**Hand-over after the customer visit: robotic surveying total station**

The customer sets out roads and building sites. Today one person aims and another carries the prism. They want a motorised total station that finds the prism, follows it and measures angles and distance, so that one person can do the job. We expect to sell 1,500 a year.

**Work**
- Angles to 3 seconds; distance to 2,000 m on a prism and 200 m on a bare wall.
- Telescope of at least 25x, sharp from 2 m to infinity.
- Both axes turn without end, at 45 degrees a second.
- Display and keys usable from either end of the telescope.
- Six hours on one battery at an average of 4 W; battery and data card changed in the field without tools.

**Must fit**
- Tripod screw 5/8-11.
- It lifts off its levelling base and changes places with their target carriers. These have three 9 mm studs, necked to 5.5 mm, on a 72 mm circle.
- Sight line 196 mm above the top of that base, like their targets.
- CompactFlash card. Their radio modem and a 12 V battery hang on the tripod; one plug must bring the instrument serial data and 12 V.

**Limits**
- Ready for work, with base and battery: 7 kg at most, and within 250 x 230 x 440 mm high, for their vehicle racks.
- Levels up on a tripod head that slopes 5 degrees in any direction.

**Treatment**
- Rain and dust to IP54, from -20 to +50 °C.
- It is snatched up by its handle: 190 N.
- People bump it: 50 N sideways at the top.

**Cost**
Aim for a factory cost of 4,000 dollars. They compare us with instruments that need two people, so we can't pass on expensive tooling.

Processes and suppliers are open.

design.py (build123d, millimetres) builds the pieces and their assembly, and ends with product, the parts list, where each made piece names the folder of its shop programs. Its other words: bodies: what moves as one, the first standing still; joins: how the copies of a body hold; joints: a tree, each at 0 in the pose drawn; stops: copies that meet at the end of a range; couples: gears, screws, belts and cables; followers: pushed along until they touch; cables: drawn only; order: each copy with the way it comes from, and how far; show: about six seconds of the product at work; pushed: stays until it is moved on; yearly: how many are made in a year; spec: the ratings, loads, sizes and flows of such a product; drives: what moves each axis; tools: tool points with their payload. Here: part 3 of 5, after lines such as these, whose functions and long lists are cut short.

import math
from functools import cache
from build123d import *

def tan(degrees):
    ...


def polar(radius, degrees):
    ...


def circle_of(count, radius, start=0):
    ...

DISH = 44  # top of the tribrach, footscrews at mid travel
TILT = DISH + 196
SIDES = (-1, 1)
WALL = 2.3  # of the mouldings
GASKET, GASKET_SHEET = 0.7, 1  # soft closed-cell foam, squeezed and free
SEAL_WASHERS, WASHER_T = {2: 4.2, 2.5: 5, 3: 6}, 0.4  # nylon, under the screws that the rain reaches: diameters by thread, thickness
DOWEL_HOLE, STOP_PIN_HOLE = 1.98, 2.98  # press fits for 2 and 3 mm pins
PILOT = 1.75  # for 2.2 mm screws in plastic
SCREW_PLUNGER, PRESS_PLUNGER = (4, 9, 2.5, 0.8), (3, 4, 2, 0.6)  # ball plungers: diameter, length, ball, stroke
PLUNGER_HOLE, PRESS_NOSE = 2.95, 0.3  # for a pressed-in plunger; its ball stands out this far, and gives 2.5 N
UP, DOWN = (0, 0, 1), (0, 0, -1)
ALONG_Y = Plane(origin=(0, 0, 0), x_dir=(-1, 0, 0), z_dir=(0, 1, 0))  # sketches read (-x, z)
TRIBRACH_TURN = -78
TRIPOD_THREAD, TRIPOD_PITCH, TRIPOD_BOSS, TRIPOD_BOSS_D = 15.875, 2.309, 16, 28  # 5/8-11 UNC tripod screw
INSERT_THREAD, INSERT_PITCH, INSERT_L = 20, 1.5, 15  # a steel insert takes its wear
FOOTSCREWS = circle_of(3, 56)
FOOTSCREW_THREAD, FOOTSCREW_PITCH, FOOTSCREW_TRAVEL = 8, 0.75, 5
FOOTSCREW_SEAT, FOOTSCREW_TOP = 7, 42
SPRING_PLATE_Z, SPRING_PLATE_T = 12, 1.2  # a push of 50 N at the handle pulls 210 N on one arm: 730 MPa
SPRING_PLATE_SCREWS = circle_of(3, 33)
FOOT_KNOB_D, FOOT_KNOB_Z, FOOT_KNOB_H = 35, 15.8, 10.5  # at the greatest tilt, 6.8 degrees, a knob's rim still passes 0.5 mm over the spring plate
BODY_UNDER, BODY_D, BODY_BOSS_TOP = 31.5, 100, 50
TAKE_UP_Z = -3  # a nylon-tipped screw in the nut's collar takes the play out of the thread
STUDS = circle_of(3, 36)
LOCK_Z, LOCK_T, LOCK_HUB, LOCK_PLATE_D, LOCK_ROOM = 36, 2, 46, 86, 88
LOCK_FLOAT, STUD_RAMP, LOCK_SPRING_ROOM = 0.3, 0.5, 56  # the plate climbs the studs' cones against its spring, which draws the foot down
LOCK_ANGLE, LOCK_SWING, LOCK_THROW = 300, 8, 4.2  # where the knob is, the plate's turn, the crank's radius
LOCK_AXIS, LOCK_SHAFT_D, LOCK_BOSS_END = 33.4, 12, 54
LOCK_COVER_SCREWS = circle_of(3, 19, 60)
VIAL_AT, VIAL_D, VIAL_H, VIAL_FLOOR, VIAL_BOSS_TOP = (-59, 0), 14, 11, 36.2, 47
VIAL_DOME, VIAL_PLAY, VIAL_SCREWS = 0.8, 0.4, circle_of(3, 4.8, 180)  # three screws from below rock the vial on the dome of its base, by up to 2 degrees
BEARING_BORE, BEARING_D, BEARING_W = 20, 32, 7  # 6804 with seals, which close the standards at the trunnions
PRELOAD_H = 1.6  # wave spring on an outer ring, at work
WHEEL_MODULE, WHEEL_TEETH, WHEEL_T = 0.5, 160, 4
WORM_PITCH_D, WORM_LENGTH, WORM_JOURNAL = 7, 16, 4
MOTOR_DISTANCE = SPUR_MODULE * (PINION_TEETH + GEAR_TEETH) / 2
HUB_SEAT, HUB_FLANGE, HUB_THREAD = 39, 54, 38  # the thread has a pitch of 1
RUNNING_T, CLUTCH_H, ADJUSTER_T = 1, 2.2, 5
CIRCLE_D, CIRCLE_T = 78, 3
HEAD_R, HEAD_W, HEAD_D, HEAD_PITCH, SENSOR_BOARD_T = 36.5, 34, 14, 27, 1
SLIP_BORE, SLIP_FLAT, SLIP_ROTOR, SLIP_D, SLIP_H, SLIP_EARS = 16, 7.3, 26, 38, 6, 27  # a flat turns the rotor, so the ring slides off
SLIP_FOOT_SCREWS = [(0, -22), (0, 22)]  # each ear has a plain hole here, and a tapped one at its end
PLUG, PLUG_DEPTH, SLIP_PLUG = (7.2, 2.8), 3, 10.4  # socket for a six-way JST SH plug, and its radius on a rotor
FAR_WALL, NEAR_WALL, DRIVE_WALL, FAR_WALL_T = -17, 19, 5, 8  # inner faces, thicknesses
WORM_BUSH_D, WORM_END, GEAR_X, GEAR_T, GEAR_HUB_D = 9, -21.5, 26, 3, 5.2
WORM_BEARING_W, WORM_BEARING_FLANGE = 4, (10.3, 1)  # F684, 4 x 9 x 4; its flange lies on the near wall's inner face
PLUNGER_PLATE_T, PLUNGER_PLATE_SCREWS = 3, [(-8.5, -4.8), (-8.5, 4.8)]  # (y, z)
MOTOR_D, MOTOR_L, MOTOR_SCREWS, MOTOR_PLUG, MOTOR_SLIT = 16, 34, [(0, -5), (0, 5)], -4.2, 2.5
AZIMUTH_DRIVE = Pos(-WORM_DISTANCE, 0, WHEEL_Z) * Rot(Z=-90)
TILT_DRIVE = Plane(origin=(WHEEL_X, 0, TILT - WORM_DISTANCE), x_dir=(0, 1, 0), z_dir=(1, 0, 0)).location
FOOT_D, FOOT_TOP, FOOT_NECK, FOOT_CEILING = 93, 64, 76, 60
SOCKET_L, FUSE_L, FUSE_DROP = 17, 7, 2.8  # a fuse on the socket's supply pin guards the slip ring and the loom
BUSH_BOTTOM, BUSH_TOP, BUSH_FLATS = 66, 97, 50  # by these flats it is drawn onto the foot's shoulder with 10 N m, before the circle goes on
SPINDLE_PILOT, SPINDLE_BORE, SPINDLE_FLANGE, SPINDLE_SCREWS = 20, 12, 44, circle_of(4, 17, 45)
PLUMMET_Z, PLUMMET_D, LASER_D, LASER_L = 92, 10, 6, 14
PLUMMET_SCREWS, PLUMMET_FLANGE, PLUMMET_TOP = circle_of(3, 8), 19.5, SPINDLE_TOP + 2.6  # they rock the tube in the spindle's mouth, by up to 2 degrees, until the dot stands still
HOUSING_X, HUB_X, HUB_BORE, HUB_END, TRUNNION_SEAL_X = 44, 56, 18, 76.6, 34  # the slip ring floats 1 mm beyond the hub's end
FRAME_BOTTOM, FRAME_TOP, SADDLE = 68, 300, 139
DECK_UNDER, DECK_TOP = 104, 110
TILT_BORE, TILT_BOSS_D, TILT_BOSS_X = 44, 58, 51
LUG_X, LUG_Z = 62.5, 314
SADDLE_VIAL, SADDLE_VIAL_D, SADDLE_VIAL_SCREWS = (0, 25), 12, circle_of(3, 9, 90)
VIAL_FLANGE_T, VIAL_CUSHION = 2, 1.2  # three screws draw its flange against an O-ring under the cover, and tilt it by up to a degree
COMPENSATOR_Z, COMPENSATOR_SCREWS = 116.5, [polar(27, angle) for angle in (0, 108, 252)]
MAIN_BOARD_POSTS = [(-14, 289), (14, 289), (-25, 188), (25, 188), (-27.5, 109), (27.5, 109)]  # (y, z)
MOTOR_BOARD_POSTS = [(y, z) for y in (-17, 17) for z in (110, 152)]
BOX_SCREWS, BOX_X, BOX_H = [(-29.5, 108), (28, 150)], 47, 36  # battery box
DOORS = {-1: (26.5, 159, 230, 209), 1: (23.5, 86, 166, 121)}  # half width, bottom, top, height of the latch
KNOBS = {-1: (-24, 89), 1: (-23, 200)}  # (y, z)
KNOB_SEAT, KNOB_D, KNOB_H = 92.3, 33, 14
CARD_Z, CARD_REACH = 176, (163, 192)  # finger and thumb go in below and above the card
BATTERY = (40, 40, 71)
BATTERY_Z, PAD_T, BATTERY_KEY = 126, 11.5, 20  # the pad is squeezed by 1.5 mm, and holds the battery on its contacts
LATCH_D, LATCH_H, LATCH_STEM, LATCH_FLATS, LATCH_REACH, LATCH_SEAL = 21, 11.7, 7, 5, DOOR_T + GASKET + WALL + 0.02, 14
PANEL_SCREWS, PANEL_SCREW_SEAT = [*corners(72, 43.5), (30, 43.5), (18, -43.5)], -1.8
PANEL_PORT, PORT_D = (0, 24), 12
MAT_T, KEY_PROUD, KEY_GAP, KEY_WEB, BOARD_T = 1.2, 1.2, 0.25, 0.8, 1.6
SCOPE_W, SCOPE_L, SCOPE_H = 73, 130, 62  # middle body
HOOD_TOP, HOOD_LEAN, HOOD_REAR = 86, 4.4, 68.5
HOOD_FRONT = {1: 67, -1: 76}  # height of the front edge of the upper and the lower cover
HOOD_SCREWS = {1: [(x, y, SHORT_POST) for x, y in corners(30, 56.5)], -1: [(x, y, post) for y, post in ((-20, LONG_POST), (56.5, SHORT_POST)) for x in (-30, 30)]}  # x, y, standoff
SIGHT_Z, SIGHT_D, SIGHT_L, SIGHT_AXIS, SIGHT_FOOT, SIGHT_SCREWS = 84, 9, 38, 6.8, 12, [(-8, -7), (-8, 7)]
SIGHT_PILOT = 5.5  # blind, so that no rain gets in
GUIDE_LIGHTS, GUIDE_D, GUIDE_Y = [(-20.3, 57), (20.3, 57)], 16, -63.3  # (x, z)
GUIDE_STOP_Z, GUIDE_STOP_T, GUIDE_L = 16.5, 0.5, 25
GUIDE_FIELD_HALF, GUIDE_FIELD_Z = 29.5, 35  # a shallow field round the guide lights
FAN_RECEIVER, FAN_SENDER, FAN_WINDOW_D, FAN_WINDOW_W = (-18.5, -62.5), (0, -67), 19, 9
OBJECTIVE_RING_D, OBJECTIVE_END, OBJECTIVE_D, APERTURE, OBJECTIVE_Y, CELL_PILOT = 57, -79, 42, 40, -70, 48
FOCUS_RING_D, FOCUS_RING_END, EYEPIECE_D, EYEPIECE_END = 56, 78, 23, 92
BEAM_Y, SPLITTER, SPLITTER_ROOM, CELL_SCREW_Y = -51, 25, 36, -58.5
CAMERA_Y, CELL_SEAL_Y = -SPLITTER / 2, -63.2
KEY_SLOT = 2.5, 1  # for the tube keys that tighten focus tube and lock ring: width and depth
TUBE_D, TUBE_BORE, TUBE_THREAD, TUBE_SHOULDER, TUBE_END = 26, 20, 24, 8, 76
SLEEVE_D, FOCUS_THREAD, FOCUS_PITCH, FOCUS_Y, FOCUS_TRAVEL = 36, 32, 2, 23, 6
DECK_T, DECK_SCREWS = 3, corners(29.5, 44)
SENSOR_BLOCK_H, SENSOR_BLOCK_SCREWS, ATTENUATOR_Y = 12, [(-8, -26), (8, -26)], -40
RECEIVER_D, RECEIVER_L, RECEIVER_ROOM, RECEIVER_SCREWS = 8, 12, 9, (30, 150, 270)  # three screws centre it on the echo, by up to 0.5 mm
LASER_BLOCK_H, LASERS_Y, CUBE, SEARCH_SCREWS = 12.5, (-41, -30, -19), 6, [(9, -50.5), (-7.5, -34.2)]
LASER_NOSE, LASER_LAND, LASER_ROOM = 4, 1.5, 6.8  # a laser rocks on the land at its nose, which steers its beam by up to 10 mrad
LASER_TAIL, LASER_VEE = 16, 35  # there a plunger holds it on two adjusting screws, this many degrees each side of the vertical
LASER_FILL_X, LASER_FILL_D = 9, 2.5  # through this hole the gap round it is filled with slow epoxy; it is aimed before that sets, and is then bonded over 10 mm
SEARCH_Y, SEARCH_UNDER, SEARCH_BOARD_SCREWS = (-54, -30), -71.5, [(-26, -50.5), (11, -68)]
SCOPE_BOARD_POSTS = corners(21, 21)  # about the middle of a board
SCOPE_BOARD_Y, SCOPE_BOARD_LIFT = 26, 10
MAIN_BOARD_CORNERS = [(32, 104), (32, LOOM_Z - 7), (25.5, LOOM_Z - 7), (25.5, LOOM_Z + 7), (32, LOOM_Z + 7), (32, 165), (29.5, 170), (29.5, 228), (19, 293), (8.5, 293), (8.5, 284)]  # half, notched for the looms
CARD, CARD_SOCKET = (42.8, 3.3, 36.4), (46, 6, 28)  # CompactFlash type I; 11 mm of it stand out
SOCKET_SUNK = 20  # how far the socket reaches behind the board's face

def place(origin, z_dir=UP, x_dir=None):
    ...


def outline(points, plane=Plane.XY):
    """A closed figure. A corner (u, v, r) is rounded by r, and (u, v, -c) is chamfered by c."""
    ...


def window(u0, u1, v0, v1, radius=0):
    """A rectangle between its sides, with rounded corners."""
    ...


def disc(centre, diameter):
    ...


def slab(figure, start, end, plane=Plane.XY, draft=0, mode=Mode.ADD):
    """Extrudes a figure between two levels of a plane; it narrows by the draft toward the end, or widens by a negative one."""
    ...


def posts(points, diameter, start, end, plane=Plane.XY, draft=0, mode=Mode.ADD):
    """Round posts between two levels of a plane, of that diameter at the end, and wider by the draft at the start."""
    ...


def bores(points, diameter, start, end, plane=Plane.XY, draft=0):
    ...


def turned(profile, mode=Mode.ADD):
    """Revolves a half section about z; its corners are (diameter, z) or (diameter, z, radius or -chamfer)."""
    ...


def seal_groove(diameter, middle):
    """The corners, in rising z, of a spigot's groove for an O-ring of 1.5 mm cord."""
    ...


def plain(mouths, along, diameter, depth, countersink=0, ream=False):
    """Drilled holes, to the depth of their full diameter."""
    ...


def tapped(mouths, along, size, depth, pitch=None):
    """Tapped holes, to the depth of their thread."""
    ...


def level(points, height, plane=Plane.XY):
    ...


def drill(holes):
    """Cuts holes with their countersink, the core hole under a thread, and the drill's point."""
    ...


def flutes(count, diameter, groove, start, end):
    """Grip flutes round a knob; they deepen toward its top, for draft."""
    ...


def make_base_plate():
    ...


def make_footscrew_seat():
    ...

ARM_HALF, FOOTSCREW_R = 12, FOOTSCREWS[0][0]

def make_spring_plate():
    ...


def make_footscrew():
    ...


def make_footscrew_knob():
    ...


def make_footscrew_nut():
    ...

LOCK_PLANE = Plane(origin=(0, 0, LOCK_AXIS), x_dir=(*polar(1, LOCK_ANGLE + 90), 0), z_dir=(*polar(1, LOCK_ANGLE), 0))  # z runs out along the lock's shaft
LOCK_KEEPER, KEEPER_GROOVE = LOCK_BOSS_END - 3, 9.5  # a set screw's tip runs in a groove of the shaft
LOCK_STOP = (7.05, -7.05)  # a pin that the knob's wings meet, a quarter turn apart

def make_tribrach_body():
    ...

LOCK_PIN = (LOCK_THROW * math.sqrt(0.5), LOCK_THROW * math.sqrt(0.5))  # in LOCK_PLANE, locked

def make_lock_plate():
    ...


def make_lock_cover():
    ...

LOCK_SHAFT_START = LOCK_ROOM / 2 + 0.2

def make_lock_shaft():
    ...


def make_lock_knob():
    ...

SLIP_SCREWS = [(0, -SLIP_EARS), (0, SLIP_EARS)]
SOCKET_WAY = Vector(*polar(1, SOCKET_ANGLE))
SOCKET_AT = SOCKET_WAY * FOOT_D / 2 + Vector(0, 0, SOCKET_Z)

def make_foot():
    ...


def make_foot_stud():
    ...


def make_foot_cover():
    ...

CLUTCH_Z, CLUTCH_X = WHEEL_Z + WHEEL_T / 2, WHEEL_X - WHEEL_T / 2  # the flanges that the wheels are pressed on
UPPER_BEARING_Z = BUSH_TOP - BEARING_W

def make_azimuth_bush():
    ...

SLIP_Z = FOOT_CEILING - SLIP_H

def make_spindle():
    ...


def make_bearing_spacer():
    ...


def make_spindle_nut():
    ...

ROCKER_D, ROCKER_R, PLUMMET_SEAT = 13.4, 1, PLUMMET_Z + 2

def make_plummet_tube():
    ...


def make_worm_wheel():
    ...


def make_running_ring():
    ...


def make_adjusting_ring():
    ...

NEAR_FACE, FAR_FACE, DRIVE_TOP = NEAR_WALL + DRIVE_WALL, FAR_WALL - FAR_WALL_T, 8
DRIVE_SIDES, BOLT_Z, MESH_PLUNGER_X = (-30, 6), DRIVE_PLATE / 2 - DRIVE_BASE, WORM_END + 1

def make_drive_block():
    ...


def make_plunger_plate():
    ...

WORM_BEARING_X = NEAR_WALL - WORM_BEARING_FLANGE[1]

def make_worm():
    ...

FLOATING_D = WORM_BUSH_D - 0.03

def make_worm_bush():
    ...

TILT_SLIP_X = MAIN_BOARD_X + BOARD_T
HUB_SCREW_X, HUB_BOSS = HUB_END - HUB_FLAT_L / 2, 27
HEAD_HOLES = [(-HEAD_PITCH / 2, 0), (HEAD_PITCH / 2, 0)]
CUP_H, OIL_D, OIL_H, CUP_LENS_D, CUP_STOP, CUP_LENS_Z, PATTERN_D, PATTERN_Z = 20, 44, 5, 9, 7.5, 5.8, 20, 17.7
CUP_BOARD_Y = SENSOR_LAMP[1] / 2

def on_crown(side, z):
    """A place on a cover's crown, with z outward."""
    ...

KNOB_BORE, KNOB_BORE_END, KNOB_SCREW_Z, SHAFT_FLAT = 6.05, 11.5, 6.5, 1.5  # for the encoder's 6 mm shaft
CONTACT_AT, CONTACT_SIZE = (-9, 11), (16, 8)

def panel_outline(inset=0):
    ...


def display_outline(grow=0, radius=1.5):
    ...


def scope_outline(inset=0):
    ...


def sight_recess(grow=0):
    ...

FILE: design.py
@cache
def hood_body(side, inset=0):
    """The solid shape of a telescope cover, drawn upward; with an inset, the room inside it."""
    start, half = SCOPE_H / 2 + GASKET - (0.5 if inset else 0), SCOPE_L / 2 - inset
    front, rear = [(way * (half - (z - start) * tan(HOOD_LEAN)), z) for way, z in ((-1, HOOD_FRONT[side] - inset * 0.8), (1, HOOD_REAR - inset * 0.8))]
    with BuildPart() as body:
        with BuildSketch(Plane.YZ):
            with BuildLine():
                ThreePointArc(front, (0, HOOD_TOP - inset), rear)
                Polyline(rear, (half, start), (-half, start), front)
            make_face()
        extrude(amount=SCOPE_W, both=True)
        wide, narrow = SCOPE_W / 2 - inset, SCOPE_W / 2 - inset - 60 * tan(1.5)
        slab(outline([(-wide, start), (wide, start), (narrow, start + 60), (-narrow, start + 60)]), -SCOPE_L, SCOPE_L, Plane.XZ, mode=Mode.INTERSECT)
        fillet([edge for edge in body.edges() if edge.center().Z > start + 1], 3.6 - inset)
        slab(sight_recess(inset), SIGHT_Z - inset, HOOD_TOP + 2, mode=Mode.SUBTRACT)
    return body.part


def hood_notches(side, grow=0):
    """Pockets for the screws, open at the cover's edges."""
    with BuildPart() as notches:
        for x, y, standoff in HOOD_SCREWS[side]:
            inner_y, outer_y = (y - math.copysign(3.2 + grow, y), math.copysign(80, y)) if abs(y) > 50 else (y - 3.2 - grow, y + 3.2 + grow)
            slab(window(x - math.copysign(3.2 + grow, x), math.copysign(50, x), inner_y, outer_y, 2.9 + grow), HOOD_TOP + 1, SCOPE_H / 2 + standoff + WALL - grow, draft=1)
    return notches.part


def hood_windows(side):
    """Openings in the front of a cover, drawn upward: (x, z)."""
    with BuildSketch() as windows:
        if side > 0:
            with Locations(*GUIDE_LIGHTS):
                Circle(GUIDE_D / 2 + 0.05)
        else:
            with Locations((FAN_RECEIVER[0], -FAN_RECEIVER[1])):
                Circle(FAN_WINDOW_D / 2 + 0.05)
            with Locations((FAN_SENDER[0], -FAN_SENDER[1])):
                Rectangle(FAN_WINDOW_W + 0.1, FAN_WINDOW_W + 0.1)
    return windows.sketch


def hood_front(side):
    """The plane of a cover's front, with z outward."""
    return Plane(origin=(0, -SCOPE_L / 2, side * (SCOPE_H / 2 + GASKET)), x_dir=(1, 0, 0), z_dir=(0, -1, side * tan(HOOD_LEAN)))


def hood_fields(side):
    """Shallow fields in the plane of a cover's front: round the guide lights, or round the search receiver and beside its sender."""
    base = SCOPE_H / 2 + GASKET
    if side > 0:
        return [window(-GUIDE_FIELD_HALF, GUIDE_FIELD_HALF, GUIDE_FIELD_Z - base, HOOD_TOP - base, 1)]
    return [window(-31, -7, -FAN_RECEIVER[1] - 10.5 - base, HOOD_TOP - base, 1), window(6.5, 17, -FAN_SENDER[1] - 4.5 - base, -FAN_SENDER[1] + 4.5 - base, 0.5)]


@cache
def hood(side):
    with BuildPart() as cover:
        add(hood_body(side))
        with BuildPart(mode=Mode.SUBTRACT):
            add(hood_body(side, WALL))
            add(hood_notches(side, WALL), mode=Mode.SUBTRACT)
            posts(SIGHT_SCREWS, 4.6, SIGHT_Z, SIGHT_Z - SIGHT_PILOT - 1.5, draft=1, mode=Mode.SUBTRACT)
        add(hood_notches(side), mode=Mode.SUBTRACT)
        bores([screw[:2] for screw in HOOD_SCREWS[side]], 2.9, SCOPE_H / 2, HOOD_TOP)
        bores(SIGHT_SCREWS, PILOT, SIGHT_Z, SIGHT_Z - SIGHT_PILOT)
        slab(hood_windows(side), SCOPE_L / 2, SCOPE_L / 2 - 6.5, Plane.XZ, mode=Mode.SUBTRACT)
        for figure in hood_fields(side):
            slab(figure, 1, -0.3 if side > 0 else -0.6, hood_front(1), mode=Mode.SUBTRACT)
    return cover.part


def make_upper_hood():
    return hood(1)


def make_lower_hood():
    with BuildPart() as cover:
        add(mirror(hood(-1), Plane.XY, mode=Mode.PRIVATE))
    return cover.part


def make_hood_gasket():
    with BuildPart() as gasket:
        slab(scope_outline(0.1), 0, GASKET_SHEET)
        slab(scope_outline(3.2), 0, GASKET_SHEET, mode=Mode.SUBTRACT)
    return gasket.part


def make_sight():
    with BuildPart() as sight:
        slab(window(-11.5, 5, -SIGHT_FOOT, SIGHT_FOOT, 1), 0, 1.8)
        slab(outline([(-SIGHT_D / 2 - 0.1, 0), (SIGHT_D / 2 + 0.1, 0), (SIGHT_D / 2 - 0.05, SIGHT_AXIS), (-SIGHT_D / 2 + 0.05, SIGHT_AXIS)]), -SIGHT_FOOT + 8, SIGHT_FOOT - 8, Plane.XZ)
        posts([(0, SIGHT_AXIS)], SIGHT_D, -SIGHT_L / 2, SIGHT_L / 2, Plane.XZ)
        slab(window(-SIGHT_D / 2 - 0.1, SIGHT_D / 2 + 0.1, -SIGHT_FOOT, SIGHT_FOOT), 0, SIGHT_AXIS, draft=1)
        for side in SIDES:
            bores([(0, SIGHT_AXIS)], 5.6, side * SIGHT_L / 2, 0, Plane.XZ, draft=0.7)
        bores(SIGHT_SCREWS, 2.4, 0, 2)
    return sight.part

# Turned parts of the telescope have their z along its y
def make_objective_cell():
    seat, end = -SCOPE_L / 2, BEAM_Y - 4
    with BuildPart() as cell:
        turned([(OBJECTIVE_RING_D - 6, OBJECTIVE_END), (OBJECTIVE_RING_D - 3, OBJECTIVE_END, 0.6), (OBJECTIVE_RING_D, OBJECTIVE_END + 4), (OBJECTIVE_RING_D, seat, -0.4), (CELL_PILOT - 0.04, seat),
                *seal_groove(CELL_PILOT - 0.04, CELL_SEAL_Y), (CELL_PILOT - 0.04, end, -0.5), (OBJECTIVE_D + 2, end), (OBJECTIVE_D + 2, OBJECTIVE_Y + 8), (OBJECTIVE_D + 0.1, OBJECTIVE_Y + 8), (OBJECTIVE_D + 0.1, OBJECTIVE_Y),
                (APERTURE, OBJECTIVE_Y), (APERTURE, OBJECTIVE_Y - 3)])
    return cell.part


LOCK_RING_END = BEAM_Y - 3


def make_objective_lock_ring():
    start, end = OBJECTIVE_Y + 10, LOCK_RING_END
    with BuildPart() as ring:
        turned([(APERTURE - 1, start), (OBJECTIVE_D + 2, start, -0.4), (OBJECTIVE_D + 2, end, -0.4), (APERTURE + 0.6, end), (APERTURE + 0.6, end - 2), (APERTURE - 1, end - 2)])
        slab(window(-OBJECTIVE_D, OBJECTIVE_D, -KEY_SLOT[0] / 2, KEY_SLOT[0] / 2), end, end - KEY_SLOT[1], mode=Mode.SUBTRACT)
    return ring.part


SLEEVE_START = TUBE_SHOULDER + 3
FOCUS_SLOT = 2 * FOCUS_TRAVEL + 2, 2.05


def make_focus_tube():
    with BuildPart() as tube:
        turned([(TUBE_BORE, 0.3), (TUBE_THREAD, 0.3, -0.5), (TUBE_THREAD, TUBE_SHOULDER - 2), (TUBE_THREAD - 1.5, TUBE_SHOULDER - 2), (TUBE_THREAD - 1.5, TUBE_SHOULDER), (SLEEVE_D - 1, TUBE_SHOULDER),
                (SLEEVE_D - 1, SLEEVE_START), (TUBE_D - 0.05, SLEEVE_START), (TUBE_D - 0.05, TUBE_END, -0.4), (TUBE_BORE + 2, TUBE_END), (TUBE_BORE + 2, TUBE_END - 9), (TUBE_BORE, TUBE_END - 9)])
        with BuildSketch(Plane.YZ):
            with Locations((0, FOCUS_Y)):
                SlotOverall(*FOCUS_SLOT, rotation=90)
        extrude(amount=TUBE_D, mode=Mode.SUBTRACT)
        slab(window(-TUBE_D, TUBE_D, -KEY_SLOT[0] / 2, KEY_SLOT[0] / 2), TUBE_END, TUBE_END - KEY_SLOT[1], mode=Mode.SUBTRACT)
    return tube.part


SLIDE_FLAT = TUBE_BORE / 2 - 0.5  # a plunger opposite holds the slide on the two edges of this flat, with six times its weight, so the lens has no play
FOCUS_SLIDE_HOLES = (plain([(SLIDE_FLAT, 0, 0)], (-1, 0, 0), DOWEL_HOLE, 4.5, ream=True) + plain([(-TUBE_BORE / 2, 0, 0)], (1, 0, 0), PLUNGER_HOLE, 5, ream=True))
FOCUS_NUT_HOLES = plain([(FOCUS_THREAD / 2, 0, 0)], (-1, 0, 0), 2.02, 4, ream=True)


def make_focus_slide():
    with BuildPart() as slide:
        turned([(17, -10), (TUBE_BORE - 0.05, -10, -0.4), (TUBE_BORE - 0.05, 10, -0.4), (15.1, 10), (15.1, 5), (13, 5), (13, -1.5)])
        slab(window(SLIDE_FLAT, TUBE_BORE, -TUBE_BORE, TUBE_BORE), -10, 10, mode=Mode.SUBTRACT)
        drill(FOCUS_SLIDE_HOLES)
    return slide.part


def make_focus_nut():
    with BuildPart() as nut:
        turned([(TUBE_D + 0.05, -4), (FOCUS_THREAD, -4, -1), (FOCUS_THREAD, 4, -1), (TUBE_D + 0.05, 4)])
        drill(FOCUS_NUT_HOLES)
    return nut.part


SEAL_Y, SEAL_FLOOR = 60, 33.65  # a soft, greased O-ring, squeezed 12%: it drags 0.03 to 0.07 N m, or 2.4 N at most at the ring's rim, where the clutches hold 6.7 N


def make_focus_sleeve():
    start, end, thread_end = SLEEVE_START + 0.05, TUBE_END - 0.05, FOCUS_Y + FOCUS_TRAVEL + 9
    with BuildPart() as sleeve:
        turned([(FOCUS_THREAD, start), (SLEEVE_D, start, -0.4), (SLEEVE_D, SEAL_Y - 1), (SEAL_FLOOR, SEAL_Y - 1), (SEAL_FLOOR, SEAL_Y + 1), (SLEEVE_D, SEAL_Y + 1), (SLEEVE_D, end, -0.4),
                (TUBE_D, end, -0.3), (TUBE_D, thread_end), (FOCUS_THREAD, thread_end)])
    return sleeve.part


def make_focus_ring():
    start = SCOPE_L / 2 + 0.8
    floor = TUBE_END - 0.05
    with BuildPart() as ring:
        turned([(FOCUS_RING_D - 5.6, start), (FOCUS_RING_D, start), (FOCUS_RING_D - 0.8, FOCUS_RING_END, 1.8), (28.6, FOCUS_RING_END), (28.6, floor), (SLEEVE_D + 0.05, floor), (SLEEVE_D + 0.3, start),
                (SLEEVE_D + 4, start), (SLEEVE_D + 4.4, floor), (FOCUS_RING_D - 6.2, floor)])
        flutes(30, FOCUS_RING_D, 2, start, FOCUS_RING_END)
    return ring.part


DIOPTRE_Y, DIOPTRE_THREAD, EYEPIECE_CELL_D, EYEPIECE_CELL_END = 83, 16, 28, 81.3
# The holder is turned until the hair is plumb, and centred by up to 0.2 mm, or 150 seconds, between four set screws
RETICLE_D, RETICLE_Y, HOLDER_D, HOLDER_PLAY, HOLDER_SCREW_Y, HOLDER_SCREWS = 17, TUBE_END - 6, 18.8, 0.2, 79.4, (0, 90, 180, 270)
EYEPIECE_CELL_HOLES = [hole for angle in HOLDER_SCREWS for hole in tapped([(*polar(EYEPIECE_CELL_D / 2, angle), HOLDER_SCREW_Y)], (*polar(-1, angle), 0), 2, 5.3)]
SCALE_TICKS, TICK_DEPTH, SCALE_CONE = 20, 0.3, [(EYEPIECE_D / 2 + 0.2, DIOPTRE_Y), (EYEPIECE_CELL_D / 2, DIOPTRE_Y - 1)]  # the dioptre scale: (radius, y)
GRIP_FLUTES, GRIP_FLUTE_D, GRIP_L = circle_of(24, EYEPIECE_D / 2 + 0.35, 7.5), 1.5, 4.5
INDEX_MARK = (EYEPIECE_D / 2, 0, DIOPTRE_Y + 2)


def make_eyepiece_cell():
    bore = HOLDER_D + 2 * HOLDER_PLAY
    with BuildPart() as cell:
        turned([(bore, RETICLE_Y), (TUBE_BORE + 2, RETICLE_Y, -0.4), (TUBE_BORE + 2, TUBE_END - 1.5), (TUBE_BORE + 0.8, TUBE_END - 1.5), (TUBE_BORE + 0.8, TUBE_END), (EYEPIECE_CELL_D, TUBE_END),
                (EYEPIECE_CELL_D, EYEPIECE_CELL_END), (bore, EYEPIECE_CELL_END, -0.3)])
        drill(EYEPIECE_CELL_HOLES)
    return cell.part


def make_reticle_holder():
    inner, outer = [Vector(radius, 0, y) for radius, y in SCALE_CONE]
    tick = outline([(0, -TICK_DEPTH), (2.3 * TICK_DEPTH, TICK_DEPTH), (-2.3 * TICK_DEPTH, TICK_DEPTH)])
    slope = Plane(inner, x_dir=(0, 1, 0), z_dir=outer - inner)
    with BuildPart() as holder:
        turned([(RETICLE_D + 0.1, RETICLE_Y), (HOLDER_D, RETICLE_Y, -0.3), (HOLDER_D, EYEPIECE_CELL_END), (EYEPIECE_CELL_D, EYEPIECE_CELL_END), *[(2 * radius, y) for radius, y in SCALE_CONE[::-1]],
                (DIOPTRE_THREAD, DIOPTRE_Y), (DIOPTRE_THREAD, RETICLE_Y + 2), (RETICLE_D + 0.1, RETICLE_Y + 2)])
        for k in range(SCALE_TICKS):
            slab(tick, -1, 3.5, Plane(Rot(Z=360 * k / SCALE_TICKS) * slope.location), mode=Mode.SUBTRACT)
    return holder.part


INDEX_HOLES = plain([INDEX_MARK], (-1, 0, 0), 1, 0.3)


def make_dioptre_ring():
    start = DIOPTRE_Y - 7
    with BuildPart() as ring:
        turned([(12.1, start), (DIOPTRE_THREAD, start, -0.4), (DIOPTRE_THREAD, DIOPTRE_Y - 1.5), (DIOPTRE_THREAD - 1.2, DIOPTRE_Y - 1.5), (DIOPTRE_THREAD - 1.2, DIOPTRE_Y), (EYEPIECE_D, DIOPTRE_Y, -0.4),
                (EYEPIECE_D, EYEPIECE_END, 1), (6, EYEPIECE_END, -0.5), (6, EYEPIECE_END - 2), (12.1, EYEPIECE_END - 2)])
        bores(GRIP_FLUTES, GRIP_FLUTE_D, EYEPIECE_END - GRIP_L, EYEPIECE_END)
        drill(INDEX_HOLES)
    return ring.part


GUIDE_FLOOR = GUIDE_STOP_Z + GUIDE_STOP_T


def make_guide_light_barrel():
    with BuildPart() as barrel:
        turned([(GUIDE_D - 1.6, 0), (GUIDE_D, 0), (GUIDE_D, 3.5), (13.8, 3.5), (13.8, GUIDE_L, -0.4), (5.1, GUIDE_L), (5.1, GUIDE_FLOOR), (12.1, GUIDE_FLOOR), (12.1, 2)])
    return barrel.part


def make_guide_light_stop():
    """A disc with a half-round window, whose straight edge passes through its middle."""
    with BuildPart() as stop:
        with BuildSketch():
            Circle(5.9)
            with BuildSketch(mode=Mode.SUBTRACT):
                Circle(3)
                Rectangle(6, 8, align=(Align.MAX, Align.CENTER), mode=Mode.SUBTRACT)
        extrude(amount=GUIDE_STOP_T)
    return stop.part


DECK_HALF = 25
DECK_BOARD_POSTS = [(x, y + SCOPE_BOARD_Y) for x, y in SCOPE_BOARD_POSTS]
DECK_HOLES = tapped(level(SENSOR_BLOCK_SCREWS + SEARCH_SCREWS, DECK_T), DOWN, 3, DECK_T + 1) + tapped(level(DECK_BOARD_POSTS, DECK_T), DOWN, 2.5, DECK_T + 1)


def make_optics_deck():
    with BuildPart() as deck:
        with BuildSketch():
            add(window(-DECK_HALF, DECK_HALF, -57, 52, 2))
            with GridLocations(0, 2 * DECK_SCREWS[-1][1], 1, 2):
                RectangleRounded(66, 9, 2)
            add(window(-30, -21, -10.5, 0, 2), mode=Mode.SUBTRACT)  # way for the looms
        extrude(amount=DECK_T)
        bores(DECK_SCREWS, 3.4, 0, DECK_T)
        for y, diameter in [(BEAM_Y, 7), (ATTENUATOR_Y, 8.4), (CAMERA_Y, 12)]:
            bores([(0, y)], diameter, 0, DECK_T)
        drill(DECK_HOLES)
    return deck.part


SENSOR_BLOCK = -12, 12, -59.5, -1, 3
SENSOR_BLOCK_HOLES = [hole for centres, diameter in [([(0, BEAM_Y)], RECEIVER_ROOM), ([(0, ATTENUATOR_Y)], 8.1), ([(0, CAMERA_Y)], 16.1), (SENSOR_BLOCK_SCREWS, 3.4)]
                      for hole in plain(level(centres, SENSOR_BLOCK_H), DOWN, diameter, SENSOR_BLOCK_H + 0.5)]
RECEIVER_RAYS = [place((0, BEAM_Y, SENSOR_BLOCK_H / 2), (*polar(1, angle), 0)) for angle in RECEIVER_SCREWS]


def ray_holes(rays, face, size, bore):
    """Tapped holes along rays from a bore's middle; face gives how far out each meets the surface."""
    return [hole for ray in rays for way in [Plane(ray).z_dir] for hole in tapped([ray.position + way * (face(way) + 1)], -way, size, face(way) - bore / 2 + 2)]


RECEIVER_HOLES = ray_holes(RECEIVER_RAYS, lambda way: SENSOR_BLOCK[1] / abs(way.X) if way.Y > 0 else BEAM_Y - SENSOR_BLOCK[2], 2, RECEIVER_ROOM)


def make_sensor_block():
    with BuildPart() as block:
        slab(window(*SENSOR_BLOCK), 0, SENSOR_BLOCK_H)
        drill(SENSOR_BLOCK_HOLES + RECEIVER_HOLES)
    return block.part


LASER_BLOCK_PLAN, LASER_AXIS, CHANNEL = (-16, 19, -56, -13, 3), 5, CUBE + 0.1
LASER_BLOCK_HOLES = plain(level(SEARCH_SCREWS, LASER_BLOCK_H), DOWN, 3.4, LASER_BLOCK_H + 0.5)
LASER_MOUTHS = [(LASER_BLOCK_PLAN[1], y, LASER_AXIS) for y in LASERS_Y]
LASER_RAYS = [place((LASER_TAIL, y, LASER_AXIS), (0, *polar(1, side * LASER_VEE - 90))) for y in LASERS_Y for side in SIDES]
LASER_SEATS = (plain(LASER_MOUTHS, (-1, 0, 0), LASER_D + 0.05, LASER_BLOCK_PLAN[1] - LASER_NOSE) + plain(LASER_MOUTHS, (-1, 0, 0), 4.5, LASER_BLOCK_PLAN[1] - 2.5)
               + plain(LASER_MOUTHS, (-1, 0, 0), LASER_ROOM, LASER_BLOCK_PLAN[1] - LASER_NOSE - LASER_LAND)
               + plain([(LASER_BLOCK_PLAN[0], LASERS_Y[0], LASER_AXIS)], (1, 0, 0), RECEIVER_D + 0.1, RECEIVER_L) + plain([(LASER_BLOCK_PLAN[0], LASERS_Y[0], LASER_AXIS)], (1, 0, 0), 4.5, RECEIVER_L + 1.5)
               + plain([(LASER_FILL_X, y, LASER_BLOCK_H) for y in LASERS_Y], DOWN, LASER_FILL_D, 5.5)
               + plain([(LASER_TAIL, y, LASER_BLOCK_H) for y in LASERS_Y], DOWN, PLUNGER_HOLE, 5.5, ream=True) + ray_holes(LASER_RAYS, lambda way: LASER_AXIS / -way.Z, 2, LASER_ROOM))


def make_laser_block():
    with BuildPart() as block:
        slab(window(*LASER_BLOCK_PLAN), 0, LASER_BLOCK_H)
        slab(window(-CHANNEL / 2, CHANNEL / 2, -60, -10), LASER_AXIS - CUBE / 2, LASER_BLOCK_H, mode=Mode.SUBTRACT)  # the beam's channel, whose walls square the cubes
        drill(LASER_BLOCK_HOLES + LASER_SEATS)
    return block.part


DECK_FACE = SCOPE_H / 2 + DECK_T
SEARCH_TOP, SEARCH_BLOCK = -DECK_FACE - LASER_BLOCK_H, (-29, 14, *SEARCH_Y, 1)
SEARCH_HOLES = plain(level(SEARCH_SCREWS, SEARCH_TOP), DOWN, 3.4, SEARCH_TOP - SEARCH_UNDER + 0.5)
SEARCH_SEATS = (plain([(FAN_RECEIVER[0], SEARCH_Y[0], FAN_RECEIVER[1])], (0, 1, 0), 15.1, 15) + plain([(FAN_RECEIVER[0], SEARCH_Y[0], FAN_RECEIVER[1])], (0, 1, 0), 8.1, 25)
                + plain([(FAN_SENDER[0], SEARCH_Y[0], FAN_SENDER[1])], (0, 1, 0), LASER_D + 0.1, 25))
SEARCH_TAPS = tapped([(x, SEARCH_Y[1], z) for x, z in SEARCH_BOARD_SCREWS], (0, -1, 0), 2, 5.5)


def make_search_block():
    with BuildPart() as block:
        slab(window(*SEARCH_BLOCK), SEARCH_UNDER, SEARCH_TOP)
        bores(SEARCH_SCREWS, 6.5, SEARCH_UNDER, SEARCH_UNDER + 1)
        drill(SEARCH_HOLES + SEARCH_SEATS + SEARCH_TAPS)
    return block.part


SHIELD_HALF, SHIELD_H, SHIELD_T, SHIELD_BEND, SHIELD_FLAP = 17, 7, 0.5, 0.5, 15


def make_shield():
    """A can with its lid on z = 0 and four flaps bent up."""
    outer, inner = SHIELD_HALF, SHIELD_HALF - SHIELD_T
    channel = outline([(-outer, SHIELD_H), (-outer, 0, SHIELD_BEND + SHIELD_T), (outer, 0, SHIELD_BEND + SHIELD_T), (outer, SHIELD_H), (inner, SHIELD_H), (inner, SHIELD_T, SHIELD_BEND), (-inner, SHIELD_T, SHIELD_BEND), (-inner, SHIELD_H)])
    with BuildPart() as shield:
        for plane in (Plane.XZ, Plane.YZ):
            slab(channel, -SHIELD_FLAP, SHIELD_FLAP, plane)
    return shield.part


# ---------------------------------------------------------------- circuit boards
def board(figure, holes, diameter, thickness=BOARD_T, cutouts=()):
    with BuildPart() as laminate:
        slab(figure, 0, thickness)
        bores(holes, diameter, 0, thickness)
        for cutout in cutouts:
            slab(cutout, 0, thickness, mode=Mode.SUBTRACT)
    return laminate.part


def make_main_board():
    figure = outline([(u, z, 1) for u, z in MAIN_BOARD_CORNERS + [(-u, z) for u, z in MAIN_BOARD_CORNERS[::-1]]])
    card = window(-CARD_SOCKET[0] / 2 - 0.2, CARD_SOCKET[0] / 2 + 0.2, CARD_Z - 3.8, CARD_Z + 3.8, 0.6)
    return board(figure, MAIN_BOARD_POSTS, 3.2, cutouts=[disc((0, TILT), HUB_BOSS + 2), card, *[disc((0, TILT + v), 2.2) for _, v in SLIP_SCREWS]])


def make_motor_board():
    return board(window(-21.5, 21.5, 105.5, 156.5, 2), MOTOR_BOARD_POSTS, 3.2)


def make_sensor_board():
    return board(window(-HEAD_W / 2, HEAD_W / 2, -HEAD_D / 2, HEAD_D / 2, 1.5), HEAD_HOLES, 2.2, SENSOR_BOARD_T)


def make_key_board():
    return board(panel_outline(2.6), PANEL_SCREWS, 2.2, cutouts=[display_outline(3, 1)])


def make_distance_board():
    return board(window(-26, 26, -26, 26, 2), SCOPE_BOARD_POSTS, 2.7)


def make_camera_board():
    return board(window(-26, 26, -26, 26, 2), SCOPE_BOARD_POSTS, 2.7)


def make_search_board():
    return board(window(-14.5, 29.5, SEARCH_UNDER, SEARCH_TOP - 0.5, 1.5), [(-x, z) for x, z in SEARCH_BOARD_SCREWS], 2.2)


# ---------------------------------------------------------------- bought parts
HEADS = {"ISO4762": {2: (3.8, 2), 2.5: (4.5, 2.5), 3: (5.5, 3)}, "ISO7045": {1.6: (3.2, 1.3), 2: (4, 1.6), 2.5: (5, 2.1)}, "ISO7380": {3: (5.7, 1.65), 4: (7.6, 2.2)},
         "ISO10642": {3: (6.72, 1.86), 4: (8.96, 2.48)}, "TAPPING": {2.2: (4.2, 1.8)}}  # diameter and height


@cache
def screw(standard, size, length):
    head, high = HEADS[standard][size]
    shank = [(0, -length), (size, -length, -size * 0.12)]
    with BuildPart() as part:
        if standard == "ISO10642":
            turned([*shank, (size, -high), (head, 0), (0, 0)])
        else:
            turned([*shank, (size, 0), (head, 0), (head, high, high * (0.1 if standard == "ISO4762" else 0.75)), (0, high)])
        top = 0 if standard == "ISO10642" else high
        slab(outline(circle_of(6, size * 0.4)), top - high * 0.55, top, mode=Mode.SUBTRACT)
    return part.part


def set_screw(size, length):
    with BuildPart() as part:
        turned([(0, -length), (size, -length, -size * 0.12), (size, 0), (0, 0)])
        slab(outline(circle_of(6, size * 0.29)), -size / 2, 0, mode=Mode.SUBTRACT)
    return part.part


def ring(bore, diameter, height, start=0):
    """Washers, pins, discs of glass and other plain round parts."""
    with BuildPart() as part:
        turned([(bore, start), (diameter, start), (diameter, start + height), (bore, start + height)])
    return part.part


def seal_washer(size):
    return ring(size, SEAL_WASHERS[size], WASHER_T)


def block(width, depth, height):
    with BuildPart() as part:
        Box(width, depth, height, align=(Align.CENTER, Align.CENTER, Align.MIN))
    return part.part


def lens(diameter, edge, bulge):
    """Its rim stands on z = 0, and its curved face looks down."""
    clear = diameter / 2 - 1.1
    with BuildPart() as part:
        with BuildSketch(Plane.XZ):
            with BuildLine():
                face = TangentArc((0, -bulge), (clear, 0), tangent=(1, 0))
                Polyline(face @ 1, (diameter / 2, 0), (diameter / 2, edge), (0, edge), face @ 0)
            make_face()
        revolve(axis=Axis.Z)
    return part.part


def wedge_prism(size):
    with BuildPart() as part:
        slab(outline([(-size / 2, 0), (size / 2, 0), (-size / 2, size)]), -size / 2, size / 2, Plane.XZ)
    return part.part


def o_ring(bore, cord):
    with BuildPart() as part:
        Torus((bore + cord) / 2, cord / 2)
    return part.part


def make_grommet():
    with BuildPart() as part:
        turned([(4, -1.2), (11.4, -1.2), (13, 0), (PORT_D, 0), (PORT_D, 2.5), (15, 2.5), (15, 3.7, 0.5), (4, 3.7)])
    return part.part


def wave_spring(bore, diameter, sheet, height):
    wave = (height - sheet) / 2
    rims = [Edge.make_spline([(*polar(d / 2, a), wave + wave * math.cos(math.radians(3 * a))) for a in range(0, 360, 10)], periodic=True) for d in (bore, diameter)]
    with BuildPart() as part:
        extrude(Face.make_surface_from_curves(*rims), amount=sheet, dir=UP)
    return part.part


def standoff(size, across, length):
    with BuildPart() as part:
        slab(outline(circle_of(6, across / math.sqrt(3), 30)), 0, length)
        posts([(0, 0)], size, 0, -6)
        bores([(0, 0)], size, length - 6, length)
    return part.part


def plunger_body(diameter, length, ball, stroke):
    """Its mouth lies on z = 0, rolled in to keep the ball."""
    lip = 0.06 * ball
    mouth = 2 * math.sqrt(ball ** 2 / 4 - (ball / 2 - stroke - lip) ** 2) + 0.04
    with BuildPart() as body:
        turned([(0, -length), (diameter, -length, -0.08 * diameter), (diameter, 0, -0.08 * diameter), (mouth, 0), (mouth, -lip), (ball + 0.1, -lip), (ball + 0.1, -0.65 * length), (0, -0.65 * length)])
        if (diameter, length, ball, stroke) == SCREW_PLUNGER:
            slab(window(-diameter, diameter, -0.3, 0.3), -length, 0.7 - length, mode=Mode.SUBTRACT)
    return body.part


def plunger_ball(diameter, length, ball, stroke):
    """Right out of a body whose mouth lies on z = 0."""
    with BuildPart() as part:
        with Locations((0, 0, stroke - ball / 2)):
            Sphere(ball / 2)
    return part.part


def bearing_ring(outer):
    edge, land, bead, half = (BEARING_D, 24.3, 27.54, 1.52) if outer else (BEARING_BORE, 23.8, 27.5, 1.5)
    low, high = BEARING_W / 2 - half, BEARING_W / 2 + half
    with BuildPart() as part:
        turned([(edge, 0), (land, 0), (land, low), (bead, low, half - 0.1), (bead, high, half - 0.1), (land, high), (land, BEARING_W), (edge, BEARING_W)])
    return part.part


def worm_bearing_ring(outer):
    land, bead, half = (5.6, 7.34, 0.82) if outer else (5.2, 7.3, 0.8)
    low, high, (flange, thick) = WORM_BEARING_W / 2 - half, WORM_BEARING_W / 2 + half, WORM_BEARING_FLANGE
    edge = [(WORM_BUSH_D, WORM_BEARING_W), (WORM_BUSH_D, thick), (flange, thick), (flange, 0)] if outer else [(WORM_JOURNAL, WORM_BEARING_W), (WORM_JOURNAL, 0)]
    with BuildPart() as part:
        turned([(land, 0), (land, low), (bead, low, half - 0.1), (bead, high, half - 0.1), (land, high), (land, WORM_BEARING_W), *edge])
    return part.part


VIAL_HOLES = tapped(level(VIAL_SCREWS, 0), UP, 2, 4)


def make_circular_vial():
    with BuildPart() as part:
        turned([(0, -VIAL_DOME), (2.4, -VIAL_DOME, 0.7), (2.4, 0), (VIAL_D, 0), (VIAL_D, VIAL_H, -0.5), (0, VIAL_H)])
        drill(VIAL_HOLES)
    return part.part


def make_saddle_vial():
    """The upper face of its flange lies on z = 0."""
    with BuildPart() as part:
        posts([(0, 0)], SADDLE_VIAL_D, -VIAL_FLANGE_T, 5)
        posts([(0, 0)], SADDLE_VIAL_D + 3.4, -VIAL_FLANGE_T, 0)
        posts(SADDLE_VIAL_SCREWS, 4.6, -VIAL_FLANGE_T, 0)
        bores(SADDLE_VIAL_SCREWS, 2, -VIAL_FLANGE_T, 0)
    return part.part


def plug_socket(at, face, inward):
    """Sinks a keyed socket into a face of a unit."""
    width, height = PLUG[0] / 2, PLUG[1] / 2
    slab(outline([(-width, -height), (width, -height), (width, height, -0.8), (-width, height, -0.8)]).moved(at), face, face + inward * PLUG_DEPTH, mode=Mode.SUBTRACT)


def make_panel_nut():
    with BuildPart() as part:
        slab(outline(circle_of(6, 10 / math.sqrt(3))), 0, 2)
        bores([(0, 0)], 7, 0, 2)
    return part.part


def make_motor():
    with BuildPart() as part:
        turned([(0, -MOTOR_L), (MOTOR_D - 1, -MOTOR_L, -0.5), (MOTOR_D - 1, 6 - MOTOR_L), (MOTOR_D, 6 - MOTOR_L), (MOTOR_D, 0, -0.3), (5.97, 0), (5.97, 1.5), (2.1, 1.5), (2.1, -20), (0, -20)])
        bores(MOTOR_SCREWS, 1.6, -4, 0)
        plug_socket(Pos(MOTOR_PLUG, 0) * Rot(Z=90), -MOTOR_L, 1)
    return part.part


def make_slip_ring_stator():
    with BuildPart() as part:
        posts([(0, 0)], SLIP_D, 0, SLIP_H)
        slab(window(-2.5, 2.5, -SLIP_EARS - 2.5, SLIP_EARS + 2.5, 2.4), 0, SLIP_H)
        bores([(0, 0)], SLIP_ROTOR + 0.1, 0, SLIP_H)
        bores(SLIP_SCREWS, 2, 0, SLIP_H)
        bores(SLIP_FOOT_SCREWS, 2.2, 0, SLIP_H)
    return part.part


def make_slip_ring_rotor():
    with BuildPart() as part:
        add(ring(SLIP_BORE, SLIP_ROTOR, SLIP_H))
        slab(window(-5, 5, SLIP_FLAT + 0.04, 9), 0, SLIP_H)
        plug_socket(Pos(0, SLIP_PLUG), SLIP_H, -1)
    return part.part


def make_socket():
    with BuildPart() as part:
        turned([(0, -SOCKET_L), (9, -SOCKET_L), (9, 0), (11, 0), (11, 2.5, -0.5), (7, 2.5), (7, -6), (0, -6)])
    return part.part


ENCODER_PLUG, ENCODER_BACK = -4.5, 9.5


def make_encoder_body():
    with BuildPart() as part:
        slab(window(-6, 6, -6.6, 6.6, 0.8), -6.5, 0)
        posts([(0, 0)], 7, 0, 7)
        bores([(0, 0)], 5.1, -3, 7)
        slab(window(-4.4, 4.4, ENCODER_PLUG - 2.1, ENCODER_PLUG + 2.1), -6.5, -ENCODER_BACK)
        plug_socket(Pos(0, ENCODER_PLUG), -ENCODER_BACK, 1)
    return part.part


def make_encoder_shaft():
    with BuildPart() as part:
        turned([(0, -2.9), (5, -2.9), (5, 7.1), (6, 7.1), (6, 20, -0.5), (0, 20)])
        slab(window(-4, 4, SHAFT_FLAT, 4), 10, 20, mode=Mode.SUBTRACT)
    return part.part


def make_card_socket():
    width, depth, length = CARD_SOCKET
    with BuildPart() as part:
        slab(window(-width / 2, width / 2, -depth / 2, depth / 2), -SOCKET_SUNK, length - SOCKET_SUNK)
        slab(window(-width / 2, width / 2, -7, 7), 0, 1.5)  # flange with the solder tails
        slab(window(-CARD[0] / 2 - 0.05, CARD[0] / 2 + 0.05, -CARD[1] / 2 - 0.05, CARD[1] / 2 + 0.05), -17, length, mode=Mode.SUBTRACT)
    return part.part


def make_battery_contacts():
    with BuildPart() as part:
        slab(window(-CONTACT_SIZE[0] / 2, CONTACT_SIZE[0] / 2, -CONTACT_SIZE[1] / 2, CONTACT_SIZE[1] / 2), -1, 1)
        posts([(x, 0) for x in (-6, -2, 2, 6)], 1.5, 1, 2)
        slab(window(-CONTACT_SIZE[0] / 2, 0, -3, 3), -1, -3)  # socket, which opens sideways
        slab(window(-CONTACT_SIZE[0] / 2, PLUG_DEPTH - CONTACT_SIZE[0] / 2, -2.3, 2.3), -1, -2.6, mode=Mode.SUBTRACT)
    return part.part


def make_battery():
    with BuildPart() as part:
        slab(window(-BATTERY[1] / 2, BATTERY[1] / 2, -BATTERY[2] / 2, BATTERY[2] / 2, 4), 0, BATTERY[0])
        fillet(part.edges().group_by(Axis.Z)[-1], 2)
        slab(window(BATTERY[1] / 2 - 1.6, BATTERY[1], BATTERY_KEY - 1.3, BATTERY_KEY + 1.3), 0, BATTERY[0], mode=Mode.SUBTRACT)
        slab(window(-7, 7, -2, 18, 2), BATTERY[0], BATTERY[0] + 0.3)  # pull tab, folded down
    return part.part


def make_led():
    with BuildPart() as part:
        turned([(0, 0), (5.8, 0), (5.8, 1), (5, 1), (5, 8.6, 2.4), (0, 8.6)])
        for x in (-1.25, 1.25):
            slab(window(x - 0.25, x + 0.25, -0.25, 0.25), -4, 0)
    return part.part


def make_attenuator_motor():
    with BuildPart() as part:
        turned([(1.56, 0), (8, 0), (8, 14), (0, 14), (0, 8), (1.56, 8)])
    return part.part


# ---------------------------------------------------------------- places
def spots(frame, points, height, flip=False):
    """Places on a level of a frame, upright or head down."""
    return [frame * Pos(u, v, height) * Rot(X=180 * flip) for u, v in points]


WORLD, TRIBRACH, SCOPE = Pos(), Rot(Z=TRIBRACH_TURN), Pos(Z=TILT)
OPTICS = SCOPE * Rot(X=-90)
LEFT, RIGHT = FLANKS = [place((0, 0, 0), (side, 0, 0), (0, side, 0)) for side in SIDES]  # z runs outward, y up
LEFT_END, RIGHT_END = TILT_ENDS = [flank * Pos(Y=TILT) for flank in FLANKS]
FEET = [TRIBRACH * Rot(Z=angle) * Pos(FOOTSCREW_R, 0) for angle in (0, 120, 240)]  # x runs outward
TAKE_UPS = [foot * place((0, 0, BODY_UNDER + TAKE_UP_Z), (1, 0, 0)) for foot in FEET]
SOCKET = TRIBRACH * place(SOCKET_AT, SOCKET_WAY, DOWN)
LOCK = TRIBRACH * LOCK_PLANE.location
CLUTCHES = [place((0, 0, CLUTCH_Z), DOWN, (1, 0, 0)), RIGHT_END * Pos(Z=CLUTCH_X)]
LOCKED_RINGS = [clutch * Pos(Z=WHEEL_T + RUNNING_T + CLUTCH_H + ADJUSTER_T / 2) for clutch in CLUTCHES]
VIAL, TOP_VIAL = TRIBRACH * Pos(*VIAL_AT), Pos(*SADDLE_VIAL, SADDLE + GASKET - VIAL_CUSHION)
DRIVES = [AZIMUTH_DRIVE, TILT_DRIVE]
WORMS = [drive * place((0, 0, 0), (1, 0, 0), (0, 1, 0)) for drive in DRIVES]
MESH_PLUNGERS = [drive * place((MESH_PLUNGER_X, -FLOATING_D / 2, 0), (0, 1, 0)) for drive in DRIVES]  # z = 0 at the ball's tip
END_PLUNGERS = [worm * Pos(Z=WORM_END) for worm in WORMS]
MOTORS = [worm * Pos(-MOTOR_DISTANCE, 0, NEAR_WALL) for worm in WORMS]
BEARINGS = [Pos(Z=BUSH_BOTTOM), Pos(Z=UPPER_BEARING_Z), LEFT_END * Pos(Z=HOUSING_X), RIGHT_END * Pos(Z=HOUSING_X + PRELOAD_H)]
SLIP_RINGS = [TRIBRACH * Pos(Z=SLIP_Z), LEFT_END * Pos(Z=TILT_SLIP_X)]
ROTORS = [Pos(Z=FOOT_CEILING) * Rot(Y=180), SLIP_RINGS[1]]
HEAD_SEATS = [face * Rot(Z=turn) * Pos(Y=HEAD_R) for face in (place((0, 0, DECK_UNDER), DOWN, (1, 0, 0)), LEFT_END * Pos(Z=TILT_BOSS_X)) for turn in (0, 180)]
CUP_TOP = Pos(0, CUP_BOARD_Y, COMPENSATOR_Z + CUP_H + SENSOR_BOARD_T)
BATTERY_BOX = RIGHT * Pos(0, BATTERY_Z, BOX_X)

LATCHES = [on_crown(side, DOORS[side][3]) for side in SIDES]
KNOB_SEATS = [flank * Pos(side * KNOBS[side][0], KNOBS[side][1], KNOB_SEAT) for side, flank in zip(SIDES, FLANKS)]
BUTTONS = [Pos(side * LUG_X, 0, LUG_Z) * Rot(X=-90) for side in SIDES]
SCOPE_FACES = [SCOPE, SCOPE * Rot(X=180)]  # z runs out of the upper and the lower face
SCOPE_BOARDS = [SCOPE * Rot(Y=turn) * Pos(0, SCOPE_BOARD_Y, DECK_FACE + SCOPE_BOARD_LIFT) for turn in (0, 180)]  # camera, distance
HOOD_POSTS = {side: [SCOPE * Pos(x, y, side * SCOPE_H / 2) * Rot(X=90 - 90 * side) for x, y, _ in HOOD_SCREWS[side]] for side in SIDES}
GUIDES = [SCOPE * place((x, GUIDE_Y, z), (0, 1, 0), (1, 0, 0)) for x, z in GUIDE_LIGHTS]
GUIDE_STOPS = [guide * Pos(Z=GUIDE_STOP_Z) * Rot(Z=turn) for guide, turn in zip(GUIDES, (180, 0))]  # their windows lie outward
GUIDE_LAMPS = [guide * Pos(Z=GUIDE_L + 1) * Rot(X=180) for guide in GUIDES]
RECEIVER, SENDER = [SCOPE * place((x, 0, z), (0, 1, 0), (1, 0, 0)) for x, z in (FAN_RECEIVER, FAN_SENDER)]
LASER_BLOCK, SEARCH_BOARD = SCOPE * Pos(Z=SEARCH_TOP), SCOPE * ALONG_Y.offset(SEARCH_Y[1]).location
LASERS = [LASER_BLOCK * place((LASER_NOSE, y, LASER_AXIS), (1, 0, 0)) for y in LASERS_Y]
CUBES = [LASER_BLOCK * Pos(0, y, LASER_AXIS - CUBE / 2) for y in LASERS_Y]
REFERENCE = LASER_BLOCK * place((LASER_BLOCK_PLAN[0], LASERS_Y[0], LASER_AXIS), (1, 0, 0))
SLIDE_PLUNGER = OPTICS * place((-TUBE_BORE / 2, 0, FOCUS_Y), (-1, 0, 0))
LASER_PLUNGERS = [LASER_BLOCK * place((LASER_TAIL, y, LASER_AXIS + LASER_D / 2), DOWN) for y in LASERS_Y]
LASER_ADJUSTERS, RECEIVER_ADJUSTERS = [LASER_BLOCK * ray for ray in LASER_RAYS], [SCOPE * Pos(Z=DECK_FACE) * ray for ray in RECEIVER_RAYS]
HOLDER_ADJUSTERS = [OPTICS * place((0, 0, HOLDER_SCREW_Y), (*polar(1, angle), 0)) for angle in HOLDER_SCREWS]
BAR_UNDER = -LATCH_REACH - 1.5

if __name__ == "__main__":
    assembly = Compound(children=[
        TRIBRACH * make_base_plate(),  # Base plate-1
        Pos(Z=TRIPOD_BOSS - INSERT_L) * ring(TRIPOD_THREAD, INSERT_THREAD, INSERT_L),  # Tripod insert-1
        *[at * make_footscrew_seat() for at in FEET],  # Footscrew seat
        TRIBRACH * Pos(Z=SPRING_PLATE_Z) * make_spring_plate(),  # Spring plate-1
        *[at * screw("ISO7380", 3, 6) for at in spots(TRIBRACH, SPRING_PLATE_SCREWS, SPRING_PLATE_Z + SPRING_PLATE_T)],  # Spring plate screw
        *[at * make_footscrew() for at in spots(TRIBRACH, FOOTSCREWS, 0)],  # Footscrew
        *[at * make_footscrew_knob() for at in spots(TRIBRACH, FOOTSCREWS, FOOT_KNOB_Z)],  # Footscrew knob
        *[at * ring(4.3, 9, 0.8) for at in spots(TRIBRACH, FOOTSCREWS, FOOTSCREW_TOP)],  # Stop washer
        *[at * screw("ISO7380", 4, 8) for at in spots(TRIBRACH, FOOTSCREWS, FOOTSCREW_TOP + 0.8)],  # Stop screw
        TRIBRACH * make_tribrach_body(),  # Tribrach body-1
        *[at * Pos(Z=BODY_UNDER) * make_footscrew_nut() for at in FEET],  # Footscrew nut
        *[at * Pos(Z=FOOTSCREW_THREAD / 2 + 4) * set_screw(3, 4) for at in TAKE_UPS],  # Take-up screw
        VIAL * Pos(Z=VIAL_FLOOR + VIAL_DOME) * make_circular_vial(),  # Circular vial-1
        *[at * screw("ISO4762", 2, 8) for at in spots(VIAL, VIAL_SCREWS, BODY_UNDER, flip=True)],  # Vial screw
        TRIBRACH * Pos(Z=LOCK_Z) * make_lock_plate(),  # Lock plate-1
        TRIBRACH * Pos(Z=LOCK_Z + LOCK_T) * wave_spring(47, 54.5, 0.6, PRELOAD_H),  # Lock spring-1
        TRIBRACH * Pos(Z=LOCK_Z - LOCK_FLOAT - 1.5) * make_lock_cover(),  # Lock cover-1
        *[at * screw("ISO7380", 3, 6) for at in spots(TRIBRACH, LOCK_COVER_SCREWS, LOCK_Z - LOCK_FLOAT - 1.5, flip=True)],  # Lock cover screw
        LOCK * make_lock_shaft(),  # Lock shaft-1
        LOCK * Pos(*LOCK_PIN, LOCK_SHAFT_START - 4.6) * ring(0, 2, 8),  # Crank pin-1
        LOCK * Pos(*LOCK_STOP, LOCK_BOSS_END - 4.5) * ring(0, 3, 8),  # Lock stop pin-1
        LOCK * Pos(Z=LOCK_BOSS_END + 0.5) * make_lock_knob(),  # Lock knob-1
        TRIBRACH * Pos(*polar(LOCK_KEEPER, LOCK_ANGLE), LOCK_AXIS - KEEPER_GROOVE / 2 - 6.1) * Rot(X=180) * set_screw(3, 6),  # Lock keeper screw-1

        TRIBRACH * make_foot(),  # Foot-1
        *[at * make_foot_stud() for at in spots(TRIBRACH, STUDS, 0)],  # Foot stud
        TRIBRACH * Pos(Z=DISH + 0.2) * make_foot_cover(),  # Foot cover-1
        Pos(Z=DISH + 1.2) * ring(0, 10, 1),  # Plummet window-1
        SOCKET * make_socket(),  # Socket-1
        SOCKET * Pos(FUSE_DROP, 0, -SOCKET_L) * ring(0, 2.8, FUSE_L, -FUSE_L),  # Socket fuse-1
        *[at * make_slip_ring_stator() for at in SLIP_RINGS],  # Slip ring stator
        *[at * make_slip_ring_rotor() for at in ROTORS],  # Slip ring rotor
        *[at * screw("ISO7045", 2, 10) for at in spots(TRIBRACH, SLIP_FOOT_SCREWS, SLIP_Z, flip=True)],  # Foot slip ring screw
        WORLD * make_azimuth_bush(),  # Azimuth bush-1
        *[at * bearing_ring(outer=False) for at in BEARINGS],  # Bearing inner ring
        *[at * bearing_ring(outer=True) for at in BEARINGS],  # Bearing outer ring
        *[at * Pos(Z=BEARING_W) * wave_spring(26.4, 31.6, 0.4, PRELOAD_H) for at in BEARINGS[::2]],  # Preload spring
        WORLD * make_spindle(),  # Spindle-1
        WORLD * make_bearing_spacer(),  # Bearing spacer-1
        Pos(Z=BUSH_BOTTOM - 5) * make_spindle_nut(),  # Spindle nut-1
        WORLD * make_plummet_tube(),  # Plummet tube-1
        Pos(Z=PLUMMET_SEAT) * ring(0, LASER_D, LASER_L),  # Plummet laser-1
        *[at * screw("ISO4762", 2, 6) for at in spots(WORLD, PLUMMET_SCREWS, PLUMMET_TOP)],  # Plummet screw
        *[at * screw("ISO10642", 4, 10) for at in spots(WORLD, SPINDLE_SCREWS, DECK_TOP - 0.12)],  # Spindle screw

        *[at * make_worm_wheel() for at in CLUTCHES],  # Worm wheel
        *[at * Pos(Z=WHEEL_T) * make_running_ring() for at in CLUTCHES],  # Running ring
        *[at * Pos(Z=WHEEL_T + RUNNING_T) * wave_spring(39.2, 46.6, 0.6, CLUTCH_H) for at in CLUTCHES],  # Clutch spring
        *[at * Pos(Z=WHEEL_T + RUNNING_T + CLUTCH_H) * make_adjusting_ring() for at in CLUTCHES],  # Adjusting ring
        *[at * place((HUB_THREAD / 2 + 5, 0, 0), (1, 0, 0)) * set_screw(2.5, 5) for at in LOCKED_RINGS],  # Ring set screw
        *[at * ring(HUB_SEAT + 0.2, CIRCLE_D, CIRCLE_T) for at in (Pos(Z=CLUTCH_Z + 3), LEFT_END * Pos(Z=CLUTCH_X))],  # Glass circle
        *[at * make_drive_block() for at in DRIVES],  # Drive block
        *[at * make_worm() for at in WORMS],  # Worm
        *[at * Pos(Z=WORM_BEARING_X) * worm_bearing_ring(outer=False) for at in WORMS],  # Worm bearing inner ring
        *[at * Pos(Z=WORM_BEARING_X) * worm_bearing_ring(outer=True) for at in WORMS],  # Worm bearing outer ring
        *[at * make_worm_bush() for at in WORMS],  # Worm bush
        *[at * Pos(Z=FAR_FACE - PLUNGER_PLATE_T) * make_plunger_plate() for at in WORMS],  # Plunger plate
